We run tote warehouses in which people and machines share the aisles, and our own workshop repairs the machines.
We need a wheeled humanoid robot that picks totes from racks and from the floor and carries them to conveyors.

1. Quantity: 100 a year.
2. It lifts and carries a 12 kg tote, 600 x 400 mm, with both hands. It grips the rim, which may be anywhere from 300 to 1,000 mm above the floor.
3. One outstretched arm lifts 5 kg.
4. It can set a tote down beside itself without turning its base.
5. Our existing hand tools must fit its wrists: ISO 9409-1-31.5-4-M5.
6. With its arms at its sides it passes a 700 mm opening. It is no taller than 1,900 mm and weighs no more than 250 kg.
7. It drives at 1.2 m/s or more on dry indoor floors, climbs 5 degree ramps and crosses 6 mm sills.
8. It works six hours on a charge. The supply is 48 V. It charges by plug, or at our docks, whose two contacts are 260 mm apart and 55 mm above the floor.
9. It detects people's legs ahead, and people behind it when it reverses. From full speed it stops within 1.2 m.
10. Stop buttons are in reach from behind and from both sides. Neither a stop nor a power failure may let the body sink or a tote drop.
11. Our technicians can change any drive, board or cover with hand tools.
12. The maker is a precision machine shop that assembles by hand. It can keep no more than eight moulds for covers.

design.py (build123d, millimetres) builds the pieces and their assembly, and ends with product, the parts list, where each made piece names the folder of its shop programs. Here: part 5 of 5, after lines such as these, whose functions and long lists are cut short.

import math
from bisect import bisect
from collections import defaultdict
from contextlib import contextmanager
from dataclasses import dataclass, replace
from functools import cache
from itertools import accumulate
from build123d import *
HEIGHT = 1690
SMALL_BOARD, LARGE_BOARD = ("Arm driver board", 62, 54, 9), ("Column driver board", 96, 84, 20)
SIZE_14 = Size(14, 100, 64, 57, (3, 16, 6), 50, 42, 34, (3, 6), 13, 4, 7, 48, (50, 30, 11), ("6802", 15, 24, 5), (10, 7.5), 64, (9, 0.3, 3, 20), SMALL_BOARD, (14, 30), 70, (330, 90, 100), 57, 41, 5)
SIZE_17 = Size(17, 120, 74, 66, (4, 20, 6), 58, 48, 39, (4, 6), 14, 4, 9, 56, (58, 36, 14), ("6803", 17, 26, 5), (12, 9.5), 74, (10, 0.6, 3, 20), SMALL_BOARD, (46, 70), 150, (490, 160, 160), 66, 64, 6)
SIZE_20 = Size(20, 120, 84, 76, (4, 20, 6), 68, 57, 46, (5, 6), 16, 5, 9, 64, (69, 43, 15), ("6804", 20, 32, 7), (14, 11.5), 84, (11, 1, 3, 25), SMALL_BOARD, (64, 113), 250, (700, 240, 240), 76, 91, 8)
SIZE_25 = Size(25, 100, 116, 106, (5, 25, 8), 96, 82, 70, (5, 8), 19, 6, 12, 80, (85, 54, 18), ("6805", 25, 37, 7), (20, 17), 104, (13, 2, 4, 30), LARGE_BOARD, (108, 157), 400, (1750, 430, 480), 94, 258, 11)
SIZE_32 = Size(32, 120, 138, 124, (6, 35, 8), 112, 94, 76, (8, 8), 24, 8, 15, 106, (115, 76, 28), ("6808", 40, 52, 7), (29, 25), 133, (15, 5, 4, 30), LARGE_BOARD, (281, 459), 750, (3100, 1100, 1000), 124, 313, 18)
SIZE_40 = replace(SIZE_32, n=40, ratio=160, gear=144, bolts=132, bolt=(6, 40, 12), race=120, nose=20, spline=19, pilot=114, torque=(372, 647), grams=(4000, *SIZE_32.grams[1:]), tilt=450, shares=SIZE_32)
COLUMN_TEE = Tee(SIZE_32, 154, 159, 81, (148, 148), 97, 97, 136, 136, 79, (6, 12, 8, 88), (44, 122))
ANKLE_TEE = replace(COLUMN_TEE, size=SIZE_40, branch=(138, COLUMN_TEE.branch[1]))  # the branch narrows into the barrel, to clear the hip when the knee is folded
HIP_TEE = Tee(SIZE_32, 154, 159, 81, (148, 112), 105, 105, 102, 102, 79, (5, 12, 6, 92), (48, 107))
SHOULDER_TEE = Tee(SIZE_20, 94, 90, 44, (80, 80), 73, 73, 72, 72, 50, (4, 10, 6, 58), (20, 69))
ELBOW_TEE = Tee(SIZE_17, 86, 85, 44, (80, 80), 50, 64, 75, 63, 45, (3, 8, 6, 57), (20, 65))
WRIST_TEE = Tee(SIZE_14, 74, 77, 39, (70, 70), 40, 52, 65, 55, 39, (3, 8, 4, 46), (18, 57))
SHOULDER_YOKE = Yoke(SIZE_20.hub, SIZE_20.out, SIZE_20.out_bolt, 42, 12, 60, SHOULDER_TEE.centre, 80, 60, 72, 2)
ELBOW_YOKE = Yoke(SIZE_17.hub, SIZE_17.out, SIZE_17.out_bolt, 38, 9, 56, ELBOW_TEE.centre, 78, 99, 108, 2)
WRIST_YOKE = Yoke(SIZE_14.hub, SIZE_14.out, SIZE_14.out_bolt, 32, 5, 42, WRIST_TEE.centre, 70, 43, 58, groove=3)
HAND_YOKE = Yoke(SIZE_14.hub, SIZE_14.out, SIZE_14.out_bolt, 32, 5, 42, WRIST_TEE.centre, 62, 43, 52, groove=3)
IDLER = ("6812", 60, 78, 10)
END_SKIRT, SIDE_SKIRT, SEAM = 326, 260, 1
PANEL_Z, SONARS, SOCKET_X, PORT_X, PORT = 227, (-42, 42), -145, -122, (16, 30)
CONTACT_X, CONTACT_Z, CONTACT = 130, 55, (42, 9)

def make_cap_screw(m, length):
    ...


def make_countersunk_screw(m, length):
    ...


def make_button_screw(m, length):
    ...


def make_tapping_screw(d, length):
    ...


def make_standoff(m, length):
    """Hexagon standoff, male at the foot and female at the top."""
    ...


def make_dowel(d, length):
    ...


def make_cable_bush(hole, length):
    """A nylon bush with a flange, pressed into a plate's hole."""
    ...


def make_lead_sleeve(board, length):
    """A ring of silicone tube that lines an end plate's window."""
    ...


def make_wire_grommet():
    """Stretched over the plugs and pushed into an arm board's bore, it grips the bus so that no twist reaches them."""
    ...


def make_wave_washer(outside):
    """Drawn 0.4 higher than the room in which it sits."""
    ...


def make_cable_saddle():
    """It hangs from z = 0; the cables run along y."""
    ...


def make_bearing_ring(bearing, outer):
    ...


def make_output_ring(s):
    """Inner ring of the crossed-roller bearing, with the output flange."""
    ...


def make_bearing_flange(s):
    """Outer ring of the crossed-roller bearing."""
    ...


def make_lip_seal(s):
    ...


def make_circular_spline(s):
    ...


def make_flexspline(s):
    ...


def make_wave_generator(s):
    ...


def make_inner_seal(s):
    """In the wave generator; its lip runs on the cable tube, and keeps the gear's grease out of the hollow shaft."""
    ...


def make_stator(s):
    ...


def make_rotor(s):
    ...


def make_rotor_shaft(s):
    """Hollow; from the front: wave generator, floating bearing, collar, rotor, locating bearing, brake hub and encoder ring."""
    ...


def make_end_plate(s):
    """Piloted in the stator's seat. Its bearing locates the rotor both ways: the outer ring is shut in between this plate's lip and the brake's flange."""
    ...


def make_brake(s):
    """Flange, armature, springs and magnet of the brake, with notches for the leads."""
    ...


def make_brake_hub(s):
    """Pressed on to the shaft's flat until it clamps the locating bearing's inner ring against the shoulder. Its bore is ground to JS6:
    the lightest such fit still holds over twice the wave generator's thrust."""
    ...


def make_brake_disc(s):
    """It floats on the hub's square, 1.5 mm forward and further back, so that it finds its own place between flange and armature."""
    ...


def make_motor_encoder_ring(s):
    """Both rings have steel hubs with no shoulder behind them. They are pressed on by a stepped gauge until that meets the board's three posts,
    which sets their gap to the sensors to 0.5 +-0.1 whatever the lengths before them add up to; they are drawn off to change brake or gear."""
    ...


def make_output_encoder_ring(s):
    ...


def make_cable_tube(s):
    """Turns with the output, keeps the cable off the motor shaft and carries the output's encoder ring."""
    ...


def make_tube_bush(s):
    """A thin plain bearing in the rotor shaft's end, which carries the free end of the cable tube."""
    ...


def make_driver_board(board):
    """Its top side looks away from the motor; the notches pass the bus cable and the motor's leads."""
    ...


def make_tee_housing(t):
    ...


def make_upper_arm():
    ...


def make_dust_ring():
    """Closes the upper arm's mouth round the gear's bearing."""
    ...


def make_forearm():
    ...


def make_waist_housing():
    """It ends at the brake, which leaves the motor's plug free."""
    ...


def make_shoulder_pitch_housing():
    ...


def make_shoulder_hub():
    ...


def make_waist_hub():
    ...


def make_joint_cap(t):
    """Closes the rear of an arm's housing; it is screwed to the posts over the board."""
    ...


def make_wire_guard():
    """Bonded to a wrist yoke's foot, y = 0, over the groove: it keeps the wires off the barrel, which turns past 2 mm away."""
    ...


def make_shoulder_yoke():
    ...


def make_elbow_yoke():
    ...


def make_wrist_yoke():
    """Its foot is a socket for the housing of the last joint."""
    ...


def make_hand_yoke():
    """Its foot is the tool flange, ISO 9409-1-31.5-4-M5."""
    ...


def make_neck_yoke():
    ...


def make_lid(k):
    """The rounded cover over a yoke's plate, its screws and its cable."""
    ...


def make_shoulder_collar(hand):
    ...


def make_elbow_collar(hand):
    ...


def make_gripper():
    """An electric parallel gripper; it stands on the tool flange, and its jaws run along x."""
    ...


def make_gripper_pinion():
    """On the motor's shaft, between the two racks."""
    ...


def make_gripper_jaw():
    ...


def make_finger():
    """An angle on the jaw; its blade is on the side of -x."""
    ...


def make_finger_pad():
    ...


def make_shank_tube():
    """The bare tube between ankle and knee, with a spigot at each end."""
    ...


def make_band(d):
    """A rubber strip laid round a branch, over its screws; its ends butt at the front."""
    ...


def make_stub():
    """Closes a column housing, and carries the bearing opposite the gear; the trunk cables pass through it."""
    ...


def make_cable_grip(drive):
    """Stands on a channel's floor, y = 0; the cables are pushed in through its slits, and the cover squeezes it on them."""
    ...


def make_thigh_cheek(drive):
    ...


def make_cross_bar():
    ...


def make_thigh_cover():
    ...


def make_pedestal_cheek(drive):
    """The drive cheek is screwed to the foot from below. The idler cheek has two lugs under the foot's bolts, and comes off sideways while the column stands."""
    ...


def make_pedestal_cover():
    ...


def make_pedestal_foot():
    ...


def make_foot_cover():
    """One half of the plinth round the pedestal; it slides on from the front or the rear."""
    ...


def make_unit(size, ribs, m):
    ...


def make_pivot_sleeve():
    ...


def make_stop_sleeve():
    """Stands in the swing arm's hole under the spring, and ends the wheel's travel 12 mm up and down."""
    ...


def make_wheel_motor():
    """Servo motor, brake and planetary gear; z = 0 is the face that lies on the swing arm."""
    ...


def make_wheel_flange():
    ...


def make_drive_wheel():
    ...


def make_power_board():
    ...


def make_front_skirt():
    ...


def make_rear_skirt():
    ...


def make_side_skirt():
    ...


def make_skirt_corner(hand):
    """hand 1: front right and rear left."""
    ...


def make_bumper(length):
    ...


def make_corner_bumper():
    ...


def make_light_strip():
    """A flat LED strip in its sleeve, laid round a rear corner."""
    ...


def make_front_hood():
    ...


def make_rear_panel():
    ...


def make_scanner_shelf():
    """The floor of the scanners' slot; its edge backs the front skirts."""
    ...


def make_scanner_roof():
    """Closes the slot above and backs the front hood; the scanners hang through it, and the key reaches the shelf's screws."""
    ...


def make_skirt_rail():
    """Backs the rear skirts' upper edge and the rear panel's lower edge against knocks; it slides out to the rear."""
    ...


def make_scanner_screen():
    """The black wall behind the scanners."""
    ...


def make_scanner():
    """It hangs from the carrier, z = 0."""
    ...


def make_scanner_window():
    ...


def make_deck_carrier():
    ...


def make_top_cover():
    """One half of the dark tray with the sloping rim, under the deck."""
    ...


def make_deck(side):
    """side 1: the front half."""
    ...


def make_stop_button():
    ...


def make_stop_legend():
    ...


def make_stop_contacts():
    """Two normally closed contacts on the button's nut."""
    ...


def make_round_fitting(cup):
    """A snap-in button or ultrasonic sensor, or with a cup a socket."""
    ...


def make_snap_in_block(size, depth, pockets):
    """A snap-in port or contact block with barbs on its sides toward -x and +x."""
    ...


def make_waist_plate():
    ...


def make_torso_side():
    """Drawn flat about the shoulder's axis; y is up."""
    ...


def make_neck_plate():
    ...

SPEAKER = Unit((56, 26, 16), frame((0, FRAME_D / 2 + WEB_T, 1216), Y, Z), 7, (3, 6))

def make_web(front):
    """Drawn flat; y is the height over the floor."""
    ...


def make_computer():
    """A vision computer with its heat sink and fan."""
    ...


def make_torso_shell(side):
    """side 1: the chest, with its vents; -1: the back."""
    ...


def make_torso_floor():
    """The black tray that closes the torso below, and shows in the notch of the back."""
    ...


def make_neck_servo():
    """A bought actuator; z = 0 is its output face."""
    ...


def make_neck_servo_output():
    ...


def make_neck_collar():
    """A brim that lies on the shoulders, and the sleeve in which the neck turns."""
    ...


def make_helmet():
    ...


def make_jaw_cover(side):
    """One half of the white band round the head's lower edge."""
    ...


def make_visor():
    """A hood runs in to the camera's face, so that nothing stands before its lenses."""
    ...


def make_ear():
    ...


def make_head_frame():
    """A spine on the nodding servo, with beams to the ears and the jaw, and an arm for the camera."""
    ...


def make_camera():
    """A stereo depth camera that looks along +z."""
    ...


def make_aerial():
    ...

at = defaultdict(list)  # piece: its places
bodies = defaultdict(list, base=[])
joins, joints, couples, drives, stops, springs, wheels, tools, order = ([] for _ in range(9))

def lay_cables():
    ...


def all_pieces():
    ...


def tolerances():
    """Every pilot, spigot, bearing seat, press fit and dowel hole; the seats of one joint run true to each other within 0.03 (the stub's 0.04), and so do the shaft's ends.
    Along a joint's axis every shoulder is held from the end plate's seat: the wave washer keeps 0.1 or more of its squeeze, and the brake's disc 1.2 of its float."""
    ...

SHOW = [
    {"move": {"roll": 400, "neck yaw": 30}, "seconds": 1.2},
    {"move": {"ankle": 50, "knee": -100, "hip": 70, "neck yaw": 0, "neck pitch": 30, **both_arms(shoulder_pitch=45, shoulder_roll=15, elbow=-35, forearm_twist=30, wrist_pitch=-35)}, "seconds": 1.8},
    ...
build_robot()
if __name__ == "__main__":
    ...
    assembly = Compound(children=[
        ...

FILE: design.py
        *[place * make_pivot_sleeve() for place in at["Pivot sleeve"]],  # Pivot sleeve
        *[place * make_stop_sleeve() for place in at["Stop sleeve"]],  # Stop sleeve
        *[place * make_wheel_motor() for place in at["Wheel motor"]],  # Wheel motor
        *[place * make_wheel_flange() for place in at["Wheel motor flange"]],  # Wheel motor flange
        *[place * make_drive_wheel() for place in at["Drive wheel"]],  # Drive wheel
        *[place * make_rear_skirt() for place in at["Rear skirt"]],  # Rear skirt
        *[place * make_bumper(END_SKIRT) for place in at["End bumper"]],  # End bumper
        *[place * make_snap_in_block(CONTACT, 8, 0) for place in at["Charging contact"]],  # Charging contact
        *[place * make_side_skirt() for place in at["Side skirt"]],  # Side skirt
        *[place * make_bumper(SIDE_SKIRT) for place in at["Side bumper"]],  # Side bumper
        *[place * make_front_skirt() for place in at["Front skirt"]],  # Front skirt
        *[place * make_skirt_corner(1) for place in at["Skirt corner A"]],  # Skirt corner A
        *[place * make_corner_bumper() for place in at["Corner bumper"]],  # Corner bumper
        *[place * make_light_strip() for place in at["Light strip"]],  # Light strip
        *[place * make_skirt_corner(-1) for place in at["Skirt corner B"]],  # Skirt corner B
        *[place * make_skirt_rail() for place in at["Skirt rail"]],  # Skirt rail
        *[place * make_scanner_shelf() for place in at["Scanner shelf"]],  # Scanner shelf
        *[place * make_scanner_screen() for place in at["Scanner screen"]],  # Scanner screen
        *[place * make_scanner_roof() for place in at["Scanner roof"]],  # Scanner roof
        *[place * make_deck_carrier() for place in at["Deck carrier"]],  # Deck carrier
        *[place * make_cable_saddle() for place in at["Cable saddle"]],  # Cable saddle
        *[place * make_scanner() for place in at["Laser scanner"]],  # Laser scanner
        *[place * make_scanner_window() for place in at["Laser scanner window"]],  # Laser scanner window
        *[place * make_front_hood() for place in at["Front hood"]],  # Front hood
        *[place * make_rear_panel() for place in at["Rear panel"]],  # Rear panel
        *[place * make_stop_legend() for place in at["Stop legend plate"]],  # Stop legend plate
        *[place * make_stop_button() for place in at["Stop button"]],  # Stop button
        *[place * make_stop_contacts() for place in at["Stop contact block"]],  # Stop contact block
        *[place * make_round_fitting(False) for place in at["Panel button"]],  # Panel button
        *[place * make_round_fitting(False) for place in at["Ultrasonic sensor"]],  # Ultrasonic sensor
        *[place * make_round_fitting(True) for place in at["Charging socket"]],  # Charging socket

        *[place * make_snap_in_block(PORT, 22, 2) for place in at["Service port"]],  # Service port
        *[place * make_tee_housing(ANKLE_TEE) for place in at["Ankle housing"]],  # Ankle housing
        *[place * make_circular_spline(SIZE_40) for place in at["Circular spline 40"]],  # Circular spline 40
        *[place * make_bearing_flange(SIZE_40) for place in at["Crossed-roller outer ring 40"]],  # Crossed-roller outer ring 40
        *[place * make_lip_seal(SIZE_40) for place in at["Lip seal 40"]],  # Lip seal 40
        *[place * make_output_ring(SIZE_40) for place in at["Crossed-roller inner ring 40"]],  # Crossed-roller inner ring 40
        *[place * make_flexspline(SIZE_40) for place in at["Flexspline 40"]],  # Flexspline 40
        *[place * make_wave_generator(SIZE_40) for place in at["Wave generator 40"]],  # Wave generator 40
        *[place * make_inner_seal(SIZE_40) for place in at["Inner seal 40"]],  # Inner seal 40
        *[place * make_tee_housing(COLUMN_TEE) for place in at["Column housing"]],  # Column housing
        *[place * make_stator(SIZE_32) for place in at["Stator 32"]],  # Stator 32
        *[place * make_rotor_shaft(SIZE_32) for place in at["Rotor shaft 32"]],  # Rotor shaft 32
        *[place * make_rotor(SIZE_32) for place in at["Rotor 32"]],  # Rotor 32
        *[place * make_bearing_ring(SIZE_32.bearing, True) for place in at["Bearing 6808 outer ring"]],  # Bearing 6808 outer ring
        *[place * make_bearing_ring(SIZE_32.bearing, False) for place in at["Bearing 6808 inner ring"]],  # Bearing 6808 inner ring
        *[place * make_end_plate(SIZE_32) for place in at["End plate 32"]],  # End plate 32
        *[place * make_brake(SIZE_32) for place in at["Brake 32"]],  # Brake 32
        *[place * make_brake_disc(SIZE_32) for place in at["Brake disc 32"]],  # Brake disc 32
        *[place * make_brake_hub(SIZE_32) for place in at["Brake hub 32"]],  # Brake hub 32
        *[place * make_circular_spline(SIZE_32) for place in at["Circular spline 32"]],  # Circular spline 32
        *[place * make_bearing_flange(SIZE_32) for place in at["Crossed-roller outer ring 32"]],  # Crossed-roller outer ring 32
        *[place * make_lip_seal(SIZE_32) for place in at["Lip seal 32"]],  # Lip seal 32
        *[place * make_output_ring(SIZE_32) for place in at["Crossed-roller inner ring 32"]],  # Crossed-roller inner ring 32
        *[place * make_flexspline(SIZE_32) for place in at["Flexspline 32"]],  # Flexspline 32
        *[place * make_wave_generator(SIZE_32) for place in at["Wave generator 32"]],  # Wave generator 32
        *[place * make_inner_seal(SIZE_32) for place in at["Inner seal 32"]],  # Inner seal 32
        *[place * make_tube_bush(SIZE_32) for place in at["Tube bush 32"]],  # Tube bush 32
        *[place * make_wave_washer(SIZE_32.bearing[2]) for place in at["Wave washer 52"]],  # Wave washer 52
        *[place * make_motor_encoder_ring(SIZE_32) for place in at["Motor encoder ring 32"]],  # Motor encoder ring 32
        *[place * make_cable_tube(SIZE_32) for place in at["Cable tube 32"]],  # Cable tube 32
        *[place * make_output_encoder_ring(SIZE_32) for place in at["Output encoder ring 32"]],  # Output encoder ring 32
        *[place * make_driver_board(LARGE_BOARD) for place in at["Column driver board"]],  # Column driver board
        *[place * make_stub() for place in at["Bearing stub"]],  # Bearing stub
        *[place * make_bearing_ring(IDLER, True) for place in at["Bearing 6812 outer ring"]],  # Bearing 6812 outer ring
        *[place * make_bearing_ring(IDLER, False) for place in at["Bearing 6812 inner ring"]],  # Bearing 6812 inner ring
        *[place * make_pedestal_cheek(True) for place in at["Pedestal drive cheek"]],  # Pedestal drive cheek
        *[place * make_pedestal_foot() for place in at["Pedestal foot"]],  # Pedestal foot
        *[place * make_pedestal_cheek(False) for place in at["Pedestal idler cheek"]],  # Pedestal idler cheek
        *[place * make_shank_tube() for place in at["Shank tube"]],  # Shank tube
        *[place * make_band(COLUMN_TEE.branch[1]) for place in at["Shank band"]],  # Shank band
        *[place * make_thigh_cheek(True) for place in at["Thigh drive cheek"]],  # Thigh drive cheek
        *[place * make_cross_bar() for place in at["Cross bar"]],  # Cross bar
        *[place * make_tee_housing(HIP_TEE) for place in at["Hip housing"]],  # Hip housing
        *[place * make_thigh_cheek(False) for place in at["Thigh idler cheek"]],  # Thigh idler cheek
        *[place * make_cable_grip(False) for place in at["Trunk grip"]],  # Trunk grip
        *[place * make_thigh_cover() for place in at["Thigh cover"]],  # Thigh cover
        *[place * make_pedestal_cover() for place in at["Pedestal cover"]],  # Pedestal cover
        *[place * make_cable_grip(True) for place in at["Bus grip"]],  # Bus grip
        *[place * make_top_cover() for place in at["Top cover"]],  # Top cover
        *[place * make_deck(-1) for place in at["Rear deck"]],  # Rear deck
        *[place * make_deck(1) for place in at["Front deck"]],  # Front deck
        *[place * make_foot_cover() for place in at["Foot cover"]],  # Foot cover
        *[place * make_waist_housing() for place in at["Waist housing"]],  # Waist housing
        *[place * make_stator(SIZE_25) for place in at["Stator 25"]],  # Stator 25
        *[place * make_rotor_shaft(SIZE_25) for place in at["Rotor shaft 25"]],  # Rotor shaft 25
        *[place * make_rotor(SIZE_25) for place in at["Rotor 25"]],  # Rotor 25
        *[place * make_bearing_ring(SIZE_25.bearing, True) for place in at["Bearing 6805 outer ring"]],  # Bearing 6805 outer ring
        *[place * make_bearing_ring(SIZE_25.bearing, False) for place in at["Bearing 6805 inner ring"]],  # Bearing 6805 inner ring
        *[place * make_end_plate(SIZE_25) for place in at["End plate 25"]],  # End plate 25
        *[place * make_brake(SIZE_25) for place in at["Brake 25"]],  # Brake 25
        *[place * make_brake_disc(SIZE_25) for place in at["Brake disc 25"]],  # Brake disc 25
        *[place * make_brake_hub(SIZE_25) for place in at["Brake hub 25"]],  # Brake hub 25
        *[place * make_circular_spline(SIZE_25) for place in at["Circular spline 25"]],  # Circular spline 25
        *[place * make_bearing_flange(SIZE_25) for place in at["Crossed-roller outer ring 25"]],  # Crossed-roller outer ring 25
        *[place * make_lip_seal(SIZE_25) for place in at["Lip seal 25"]],  # Lip seal 25
        *[place * make_output_ring(SIZE_25) for place in at["Crossed-roller inner ring 25"]],  # Crossed-roller inner ring 25
        *[place * make_flexspline(SIZE_25) for place in at["Flexspline 25"]],  # Flexspline 25
        *[place * make_wave_generator(SIZE_25) for place in at["Wave generator 25"]],  # Wave generator 25
        *[place * make_inner_seal(SIZE_25) for place in at["Inner seal 25"]],  # Inner seal 25
        *[place * make_tube_bush(SIZE_25) for place in at["Tube bush 25"]],  # Tube bush 25
        *[place * make_wave_washer(SIZE_25.bearing[2]) for place in at["Wave washer 37"]],  # Wave washer 37
        *[place * make_motor_encoder_ring(SIZE_25) for place in at["Motor encoder ring 25"]],  # Motor encoder ring 25
        *[place * make_cable_tube(SIZE_25) for place in at["Cable tube 25"]],  # Cable tube 25
        *[place * make_output_encoder_ring(SIZE_25) for place in at["Output encoder ring 25"]],  # Output encoder ring 25
        *[place * make_waist_hub() for place in at["Waist hub"]],  # Waist hub
        *[place * make_waist_plate() for place in at["Waist plate"]],  # Waist plate
        *[place * make_torso_side() for place in at["Torso side"]],  # Torso side
        *[place * make_torso_floor() for place in at["Torso floor"]],  # Torso floor
        *[place * make_band(HIP_TEE.branch[1]) for place in at["Waist band"]],  # Waist band
        *[place * make_shoulder_pitch_housing() for place in at["Shoulder pitch housing"]],  # Shoulder pitch housing
        *[place * make_stator(SIZE_20) for place in at["Stator 20"]],  # Stator 20
        *[place * make_rotor_shaft(SIZE_20) for place in at["Rotor shaft 20"]],  # Rotor shaft 20
        *[place * make_rotor(SIZE_20) for place in at["Rotor 20"]],  # Rotor 20
        *[place * make_bearing_ring(SIZE_20.bearing, True) for place in at["Bearing 6804 outer ring"]],  # Bearing 6804 outer ring
        *[place * make_bearing_ring(SIZE_20.bearing, False) for place in at["Bearing 6804 inner ring"]],  # Bearing 6804 inner ring
        *[place * make_end_plate(SIZE_20) for place in at["End plate 20"]],  # End plate 20
        *[place * make_brake(SIZE_20) for place in at["Brake 20"]],  # Brake 20
        *[place * make_brake_disc(SIZE_20) for place in at["Brake disc 20"]],  # Brake disc 20
        *[place * make_brake_hub(SIZE_20) for place in at["Brake hub 20"]],  # Brake hub 20
        *[place * make_circular_spline(SIZE_20) for place in at["Circular spline 20"]],  # Circular spline 20
        *[place * make_bearing_flange(SIZE_20) for place in at["Crossed-roller outer ring 20"]],  # Crossed-roller outer ring 20
        *[place * make_lip_seal(SIZE_20) for place in at["Lip seal 20"]],  # Lip seal 20
        *[place * make_output_ring(SIZE_20) for place in at["Crossed-roller inner ring 20"]],  # Crossed-roller inner ring 20
        *[place * make_flexspline(SIZE_20) for place in at["Flexspline 20"]],  # Flexspline 20
        *[place * make_wave_generator(SIZE_20) for place in at["Wave generator 20"]],  # Wave generator 20
        *[place * make_inner_seal(SIZE_20) for place in at["Inner seal 20"]],  # Inner seal 20
        *[place * make_tube_bush(SIZE_20) for place in at["Tube bush 20"]],  # Tube bush 20
        *[place * make_wave_washer(SIZE_20.bearing[2]) for place in at["Wave washer 32"]],  # Wave washer 32
        *[place * make_motor_encoder_ring(SIZE_20) for place in at["Motor encoder ring 20"]],  # Motor encoder ring 20
        *[place * make_cable_tube(SIZE_20) for place in at["Cable tube 20"]],  # Cable tube 20
        *[place * make_output_encoder_ring(SIZE_20) for place in at["Output encoder ring 20"]],  # Output encoder ring 20
        *[place * make_driver_board(SMALL_BOARD) for place in at["Arm driver board"]],  # Arm driver board
        *[place * make_web(False) for place in at["Rear web"]],  # Rear web
        *[place * make_power_board() for place in at["Torso power board"]],  # Torso power board
        *[place * make_web(True) for place in at["Front web"]],  # Front web
        *[place * make_computer() for place in at["Vision computer"]],  # Vision computer
        *[place * make_unit(SPEAKER.size, SPEAKER.ribs, SPEAKER.screw[0]) for place in at["Speaker"]],  # Speaker
        *[place * make_neck_plate() for place in at["Neck plate"]],  # Neck plate
        *[place * make_neck_servo() for place in at["Neck servo"]],  # Neck servo
        *[place * make_neck_servo_output() for place in at["Neck servo output"]],  # Neck servo output
        *[place * make_neck_yoke() for place in at["Neck yoke"]],  # Neck yoke
        *[place * make_neck_collar() for place in at["Neck collar"]],  # Neck collar
        *[place * make_head_frame() for place in at["Head frame"]],  # Head frame
        *[place * make_camera() for place in at["Depth camera"]],  # Depth camera
        *[place * make_helmet() for place in at["Helmet"]],  # Helmet
        *[place * make_aerial() for place in at["Aerial"]],  # Aerial
        *[place * make_visor() for place in at["Visor"]],  # Visor
        *[place * make_jaw_cover(-1) for place in at["Left jaw cover"]],  # Left jaw cover
        *[place * make_ear() for place in at["Ear cap"]],  # Ear cap
        *[place * make_jaw_cover(1) for place in at["Right jaw cover"]],  # Right jaw cover
        *[place * make_shoulder_hub() for place in at["Shoulder hub"]],  # Shoulder hub
        *[place * make_tee_housing(SHOULDER_TEE) for place in at["Shoulder housing"]],  # Shoulder housing
        *[place * make_joint_cap(SHOULDER_TEE) for place in at["Joint cap 20"]],  # Joint cap 20
        *[place * make_upper_arm() for place in at["Upper arm"]],  # Upper arm
        *[place * make_dust_ring() for place in at["Dust ring"]],  # Dust ring
        *[place * make_stator(SIZE_17) for place in at["Stator 17"]],  # Stator 17
        *[place * make_rotor_shaft(SIZE_17) for place in at["Rotor shaft 17"]],  # Rotor shaft 17
        *[place * make_rotor(SIZE_17) for place in at["Rotor 17"]],  # Rotor 17
        *[place * make_bearing_ring(SIZE_17.bearing, True) for place in at["Bearing 6803 outer ring"]],  # Bearing 6803 outer ring
        *[place * make_bearing_ring(SIZE_17.bearing, False) for place in at["Bearing 6803 inner ring"]],  # Bearing 6803 inner ring
        *[place * make_end_plate(SIZE_17) for place in at["End plate 17"]],  # End plate 17
        *[place * make_brake(SIZE_17) for place in at["Brake 17"]],  # Brake 17
        *[place * make_brake_disc(SIZE_17) for place in at["Brake disc 17"]],  # Brake disc 17
        *[place * make_brake_hub(SIZE_17) for place in at["Brake hub 17"]],  # Brake hub 17
        *[place * make_circular_spline(SIZE_17) for place in at["Circular spline 17"]],  # Circular spline 17
        *[place * make_bearing_flange(SIZE_17) for place in at["Crossed-roller outer ring 17"]],  # Crossed-roller outer ring 17
        *[place * make_lip_seal(SIZE_17) for place in at["Lip seal 17"]],  # Lip seal 17
        *[place * make_output_ring(SIZE_17) for place in at["Crossed-roller inner ring 17"]],  # Crossed-roller inner ring 17
        *[place * make_flexspline(SIZE_17) for place in at["Flexspline 17"]],  # Flexspline 17
        *[place * make_wave_generator(SIZE_17) for place in at["Wave generator 17"]],  # Wave generator 17
        *[place * make_inner_seal(SIZE_17) for place in at["Inner seal 17"]],  # Inner seal 17
        *[place * make_tube_bush(SIZE_17) for place in at["Tube bush 17"]],  # Tube bush 17
        *[place * make_wave_washer(SIZE_17.bearing[2]) for place in at["Wave washer 26"]],  # Wave washer 26
        *[place * make_motor_encoder_ring(SIZE_17) for place in at["Motor encoder ring 17"]],  # Motor encoder ring 17
        *[place * make_cable_tube(SIZE_17) for place in at["Cable tube 17"]],  # Cable tube 17
        *[place * make_output_encoder_ring(SIZE_17) for place in at["Output encoder ring 17"]],  # Output encoder ring 17
        *[place * make_shoulder_yoke() for place in at["Shoulder yoke"]],  # Shoulder yoke
        *[place * make_shoulder_collar(1) for place in at["Shoulder collar A"]],  # Shoulder collar A
        *[place * make_lid(SHOULDER_YOKE) for place in at["Shoulder lid"]],  # Shoulder lid
        *[place * make_tee_housing(ELBOW_TEE) for place in at["Elbow housing"]],  # Elbow housing
        *[place * make_joint_cap(ELBOW_TEE) for place in at["Joint cap 17"]],  # Joint cap 17
        *[place * make_forearm() for place in at["Forearm"]],  # Forearm
        *[place * make_stator(SIZE_14) for place in at["Stator 14"]],  # Stator 14
        *[place * make_rotor_shaft(SIZE_14) for place in at["Rotor shaft 14"]],  # Rotor shaft 14
        *[place * make_rotor(SIZE_14) for place in at["Rotor 14"]],  # Rotor 14
        *[place * make_bearing_ring(SIZE_14.bearing, True) for place in at["Bearing 6802 outer ring"]],  # Bearing 6802 outer ring
        *[place * make_bearing_ring(SIZE_14.bearing, False) for place in at["Bearing 6802 inner ring"]],  # Bearing 6802 inner ring
        *[place * make_end_plate(SIZE_14) for place in at["End plate 14"]],  # End plate 14
        *[place * make_brake(SIZE_14) for place in at["Brake 14"]],  # Brake 14
        *[place * make_brake_disc(SIZE_14) for place in at["Brake disc 14"]],  # Brake disc 14
        *[place * make_brake_hub(SIZE_14) for place in at["Brake hub 14"]],  # Brake hub 14
        *[place * make_circular_spline(SIZE_14) for place in at["Circular spline 14"]],  # Circular spline 14
        *[place * make_bearing_flange(SIZE_14) for place in at["Crossed-roller outer ring 14"]],  # Crossed-roller outer ring 14
        *[place * make_lip_seal(SIZE_14) for place in at["Lip seal 14"]],  # Lip seal 14
        *[place * make_output_ring(SIZE_14) for place in at["Crossed-roller inner ring 14"]],  # Crossed-roller inner ring 14
        *[place * make_flexspline(SIZE_14) for place in at["Flexspline 14"]],  # Flexspline 14
        *[place * make_wave_generator(SIZE_14) for place in at["Wave generator 14"]],  # Wave generator 14
        *[place * make_inner_seal(SIZE_14) for place in at["Inner seal 14"]],  # Inner seal 14
        *[place * make_tube_bush(SIZE_14) for place in at["Tube bush 14"]],  # Tube bush 14
        *[place * make_wave_washer(SIZE_14.bearing[2]) for place in at["Wave washer 24"]],  # Wave washer 24
        *[place * make_motor_encoder_ring(SIZE_14) for place in at["Motor encoder ring 14"]],  # Motor encoder ring 14
        *[place * make_cable_tube(SIZE_14) for place in at["Cable tube 14"]],  # Cable tube 14
        *[place * make_output_encoder_ring(SIZE_14) for place in at["Output encoder ring 14"]],  # Output encoder ring 14
        *[place * make_elbow_yoke() for place in at["Elbow yoke"]],  # Elbow yoke
        *[place * make_elbow_collar(-1) for place in at["Elbow collar B"]],  # Elbow collar B
        *[place * make_lid(ELBOW_YOKE) for place in at["Elbow lid"]],  # Elbow lid
        *[place * make_tee_housing(WRIST_TEE) for place in at["Wrist housing"]],  # Wrist housing
        *[place * make_joint_cap(WRIST_TEE) for place in at["Joint cap 14"]],  # Joint cap 14
        *[place * make_wrist_yoke() for place in at["Wrist yoke"]],  # Wrist yoke
        *[place * make_lid(WRIST_YOKE) for place in at["Wrist lid"]],  # Wrist lid
        *[place * make_wire_guard() for place in at["Wire guard"]],  # Wire guard
        *[place * make_hand_yoke() for place in at["Tool flange yoke"]],  # Tool flange yoke
        *[place * make_lid(HAND_YOKE) for place in at["Hand lid"]],  # Hand lid
        *[place * make_gripper() for place in at["Gripper"]],  # Gripper
        *[place * make_gripper_pinion() for place in at["Gripper pinion"]],  # Gripper pinion
        *[place * make_gripper_jaw() for place in at["Gripper jaw"]],  # Gripper jaw
        *[place * make_finger() for place in at["Finger"]],  # Finger
        *[place * make_finger_pad() for place in at["Finger pad"]],  # Finger pad
        *[place * make_shoulder_collar(-1) for place in at["Shoulder collar B"]],  # Shoulder collar B
        *[place * make_elbow_collar(1) for place in at["Elbow collar A"]],  # Elbow collar A
        *[place * make_torso_shell(1) for place in at["Chest shell"]],  # Chest shell
        *[place * make_torso_shell(-1) for place in at["Back shell"]],  # Back shell
        *[place * make_button_screw(4, 6) for place in at["Button screw M4x6, nylon patch"]],  # Button screw M4x6, nylon patch
        *[place * make_button_screw(4, 10) for place in at["Button screw M4x10, nylon patch"]],  # Button screw M4x10, nylon patch
        *[place * make_cable_bush(12, 7) for place in at["Cable bush 12x7"]],  # Cable bush 12x7
        *[place * make_cable_bush(20, 8) for place in at["Cable bush 20x8"]],  # Cable bush 20x8
        *[place * make_cable_bush(22, 20) for place in at["Cable bush 22x20"]],  # Cable bush 22x20
        *[place * make_cable_bush(36, 3) for place in at["Cable bush 36x3"]],  # Cable bush 36x3
        *[place * make_cable_bush(36, 10) for place in at["Cable bush 36x10"]],  # Cable bush 36x10
        *[place * make_cap_screw(3, 6) for place in at["Cap screw M3x6, nylon patch"]],  # Cap screw M3x6, nylon patch
        *[place * make_cap_screw(3, 10) for place in at["Cap screw M3x10, nylon patch"]],  # Cap screw M3x10, nylon patch
        *[place * make_cap_screw(3, 10) for place in at["Cap screw M3x10, thread lock"]],  # Cap screw M3x10, thread lock
        *[place * make_cap_screw(3, 12) for place in at["Cap screw M3x12, thread lock"]],  # Cap screw M3x12, thread lock
        *[place * make_cap_screw(3, 16) for place in at["Cap screw M3x16, thread lock"]],  # Cap screw M3x16, thread lock
        *[place * make_cap_screw(3, 20) for place in at["Cap screw M3x20, thread lock"]],  # Cap screw M3x20, thread lock
        *[place * make_cap_screw(3, 25) for place in at["Cap screw M3x25, thread lock"]],  # Cap screw M3x25, thread lock
        *[place * make_cap_screw(4, 10) for place in at["Cap screw M4x10, nylon patch"]],  # Cap screw M4x10, nylon patch
        *[place * make_cap_screw(4, 10) for place in at["Cap screw M4x10, thread lock"]],  # Cap screw M4x10, thread lock
        *[place * make_cap_screw(4, 12) for place in at["Cap screw M4x12, nylon patch"]],  # Cap screw M4x12, nylon patch
        *[place * make_cap_screw(4, 12) for place in at["Cap screw M4x12, thread lock"]],  # Cap screw M4x12, thread lock
        *[place * make_cap_screw(4, 16) for place in at["Cap screw M4x16, thread lock"]],  # Cap screw M4x16, thread lock
        *[place * make_cap_screw(4, 20) for place in at["Cap screw M4x20, thread lock"]],  # Cap screw M4x20, thread lock
        *[place * make_cap_screw(4, 30) for place in at["Cap screw M4x30, thread lock"]],  # Cap screw M4x30, thread lock
        *[place * make_cap_screw(5, 16) for place in at["Cap screw M5x16, thread lock"]],  # Cap screw M5x16, thread lock
        *[place * make_cap_screw(5, 20) for place in at["Cap screw M5x20, thread lock"]],  # Cap screw M5x20, thread lock
        *[place * make_cap_screw(5, 25) for place in at["Cap screw M5x25, thread lock"]],  # Cap screw M5x25, thread lock
        *[place * make_cap_screw(6, 12) for place in at["Cap screw M6x12, thread lock"]],  # Cap screw M6x12, thread lock
        *[place * make_cap_screw(6, 16) for place in at["Cap screw M6x16, thread lock"]],  # Cap screw M6x16, thread lock
        *[place * make_cap_screw(6, 20) for place in at["Cap screw M6x20, thread lock"]],  # Cap screw M6x20, thread lock
        *[place * make_cap_screw(6, 35) for place in at["Cap screw M6x35, thread lock"]],  # Cap screw M6x35, thread lock
        *[place * make_cap_screw(6, 40) for place in at["Cap screw M6x40, thread lock"]],  # Cap screw M6x40, thread lock
        *[place * make_cap_screw(8, 20) for place in at["Cap screw M8x20, thread lock"]],  # Cap screw M8x20, thread lock
        *[place * make_cap_screw(8, 25) for place in at["Cap screw M8x25, thread lock"]],  # Cap screw M8x25, thread lock
        *[place * make_cap_screw(8, 40) for place in at["Cap screw M8x40, thread lock"]],  # Cap screw M8x40, thread lock
        *[place * make_cap_screw(10, 30) for place in at["Cap screw M10x30, thread lock"]],  # Cap screw M10x30, thread lock
        *[place * make_cap_screw(10, 35) for place in at["Cap screw M10x35, thread lock"]],  # Cap screw M10x35, thread lock
        *[place * make_cap_screw(10, 50) for place in at["Cap screw M10x50, thread lock"]],  # Cap screw M10x50, thread lock
        *[place * make_countersunk_screw(3, 8) for place in at["Countersunk screw M3x8, thread lock"]],  # Countersunk screw M3x8, thread lock
        *[place * make_countersunk_screw(3, 10) for place in at["Countersunk screw M3x10, nylon patch"]],  # Countersunk screw M3x10, nylon patch
        *[place * make_countersunk_screw(3, 10) for place in at["Countersunk screw M3x10, thread lock"]],  # Countersunk screw M3x10, thread lock
        *[place * make_countersunk_screw(4, 10) for place in at["Countersunk screw M4x10, thread lock"]],  # Countersunk screw M4x10, thread lock
        *[place * make_countersunk_screw(4, 12) for place in at["Countersunk screw M4x12, nylon patch"]],  # Countersunk screw M4x12, nylon patch
        *[place * make_countersunk_screw(5, 12) for place in at["Countersunk screw M5x12, thread lock"]],  # Countersunk screw M5x12, thread lock
        *[place * make_countersunk_screw(6, 12) for place in at["Countersunk screw M6x12, thread lock"]],  # Countersunk screw M6x12, thread lock
        *[place * make_dowel(5, 10) for place in at["Dowel 5x10"]],  # Dowel 5x10
        *[place * make_dowel(8, 30) for place in at["Dowel 8x30"]],  # Dowel 8x30
        *[place * make_dowel(3, 8) for place in at["Dowel 3x8"]],  # Dowel 3x8
        *[place * make_dowel(4, 10) for place in at["Dowel 4x10"]],  # Dowel 4x10
        *[place * make_dowel(8, 16) for place in at["Dowel 8x16"]],  # Dowel 8x16
        *[place * make_lead_sleeve(SMALL_BOARD, 5) for place in at["Lead sleeve 19x5"]],  # Lead sleeve 19x5
        *[place * make_lead_sleeve(SMALL_BOARD, 7) for place in at["Lead sleeve 19x7"]],  # Lead sleeve 19x7
        *[place * make_lead_sleeve(LARGE_BOARD, 7) for place in at["Lead sleeve 22x7"]],  # Lead sleeve 22x7
        *[place * make_wire_grommet() for place in at["Wire grommet"]],  # Wire grommet
        *[place * make_standoff(3, 20) for place in at["Standoff M3x20"]],  # Standoff M3x20
        *[place * make_standoff(3, 8) for place in at["Standoff M3x8"]],  # Standoff M3x8
        *[place * make_standoff(4, 30) for place in at["Standoff M4x30"]],  # Standoff M4x30
        *[place * make_standoff(6, 75) for place in at["Standoff M6x75"]],  # Standoff M6x75
        *[place * make_tapping_screw(2.9, 9.5) for place in at["Tapping screw 2.9x9.5"]],  # Tapping screw 2.9x9.5
        *[place * make_tapping_screw(2.9, 22) for place in at["Tapping screw 2.9x22"]],  # Tapping screw 2.9x22
        *[place * make_tapping_screw(2.9, 25) for place in at["Tapping screw 2.9x25"]],  # Tapping screw 2.9x25
    ])

    product = {
        "name": "wheeled humanoid warehouse robot",
        "yearly": 100,
        "pieces": all_pieces(),
        "bodies": dict(bodies),
        "joins": joins,
        # Each range is that of one axis alone. The controller also keeps links from meeting and the ankle's standing load within its rating,
        # and on a flat floor the swing arms stand at 0; a range can't say either
        "joints": joints,
        "stops": stops,
        "couples": couples,  # the teeth of the bought gears and racks aren't drawn
        "springs": springs,
        "drives": drives,
        "tools": tools,  # 5 kg on an outstretched arm; both together carry 12 kg with the hands 45 degrees down, which asks 11 N m of a wrist and 36 of an elbow
        "rolls": {"along": [0, 1, 0], "wheels": wheels},
        # Supply: the power button switches the battery on, which gives 48 V through a 60 A fuse. Charging socket and docking contacts
        #   go to its charging port, and are dead until a charger answers.
        #   48 V drive rail, 60 A on 10 mm2: two contactors in series, the power board in the base, and from it, each on 4 mm2 behind 30 A,
        #     - the wheel drive (2 x 15 A), with two cables to each wheel's motor, brake and encoder, and one to the braking resistor;
        #     - the column bus, from board to board through ankle, knee, hip and waist (29 A with all four at rated torque and speed);
        #     - the trunk to the torso power board, and from there one bus down each arm to its gripper (2 mm2 behind 20 A; 8 A lifting
        #       the rated load at full speed, 19 A with all seven at rated torque and speed), and one to the neck servos (0.5 mm2, 5 A).
        #     The controller shares out the 60 A, and the trunk's 30 A, among the axes.
        #   24 V control rail, 10 A: the converter, fed ahead of the contactors, supplies safety controller, scanners, ultrasonic sensors,
        #     motion controller and light strips, and through the signal cable the vision computer with its fan, camera and speaker.
        #   48 V logic rail, 0.5 A: from the converter's input fuse, ahead of every relay, and fused again on the power boards. It feeds the controller,
        #     encoders and CAN of each joint, servo and gripper, so that no stop makes them start anew.
        #   48 V safe rail, 5 A: from the same fuse through both relays of the safety controller. It feeds each joint's brake coil and holds its gate supply on.
        #     A coil is pulsed to 24 V for 0.2 s, one after the other on each bus, and then held at 12 V: all 18 draw 0.9 A. Even all at once at 24 V they stay
        #     within fuses and contacts: the column 1.4 A behind 2 A, each arm 0.9 A behind 1 A, the trunk 1.8 A behind 3 A, 3.2 A in all.
        # Wheels, column, each arm and the neck have a CAN line of their own, ended on the power board and in the last unit (a plug at the waist).
        # Each joint's board drives its motor (orange wires: in the column six of 1.3 mm2, two a phase, for 16 A and 26 at peak, at the ankle 28, each crimped in a Mini-Fit Plus contact of 10 A;
        #   in the arms three of 0.75 mm2 for 5 A and 9 at peak) and its brake (red lead), and reads the winding's thermistor (grey lead) and both encoder rings.
        # The three stop buttons (two channels; the rear panel's two in series, the back's by its own red line), the reset button, both scanners and the six ultrasonic
        #   sensors, which guard the rear face, its corners and the flanks when it turns or reverses (0.3 m/s at most), go to the safety controller.
        # A scanner or an ultrasonic sensor calls a stop of category 2: all drives ramp down, the joints within 0.3 s and the wheels at 1.2 m/s2 into the braking resistor,
        #   and hold under power until the field is clear. If the wheels' encoders or the motion controller report no such ramp, the stop of category 1 follows.
        # A stop button calls a stop of category 1: the same ramps, after which each drive shuts its brake at rest and holds its torque for 0.1 s more. The safety controller
        #   cuts the safe rail after 0.5 s, and the wheel drive's torque and both contactors after 1.5 s. It resets only if both mirror contacts have closed.
        # If the safe rail fails unannounced, each board dumps its coil into a 65 V clamp within 10 ms, and keeps its gate supply, and so its torque, for the 0.1 s in which the brake shuts.
        # While the release button is held, only the safe rail comes back, with the contactors open: the brakes of the wheels or of the limb chosen
        #   with the mode button open, and the shorted windings damp its fall. The column is released with the torso slung. The battery keeps a reserve for this.
        # The cores of the signal cables and the plugs at the cables' ends aren't drawn
        "cables": lay_cables(),
        "order": order,  # each cable is threaded and plugged in before the joint or cover over it is closed
        "tolerances": tolerances(),
        "show": SHOW,
        "spec": {"size": [None, None, HEIGHT], "grams": 220000, "volts": 48, "watts": 380, "run_hours": 6},
    }
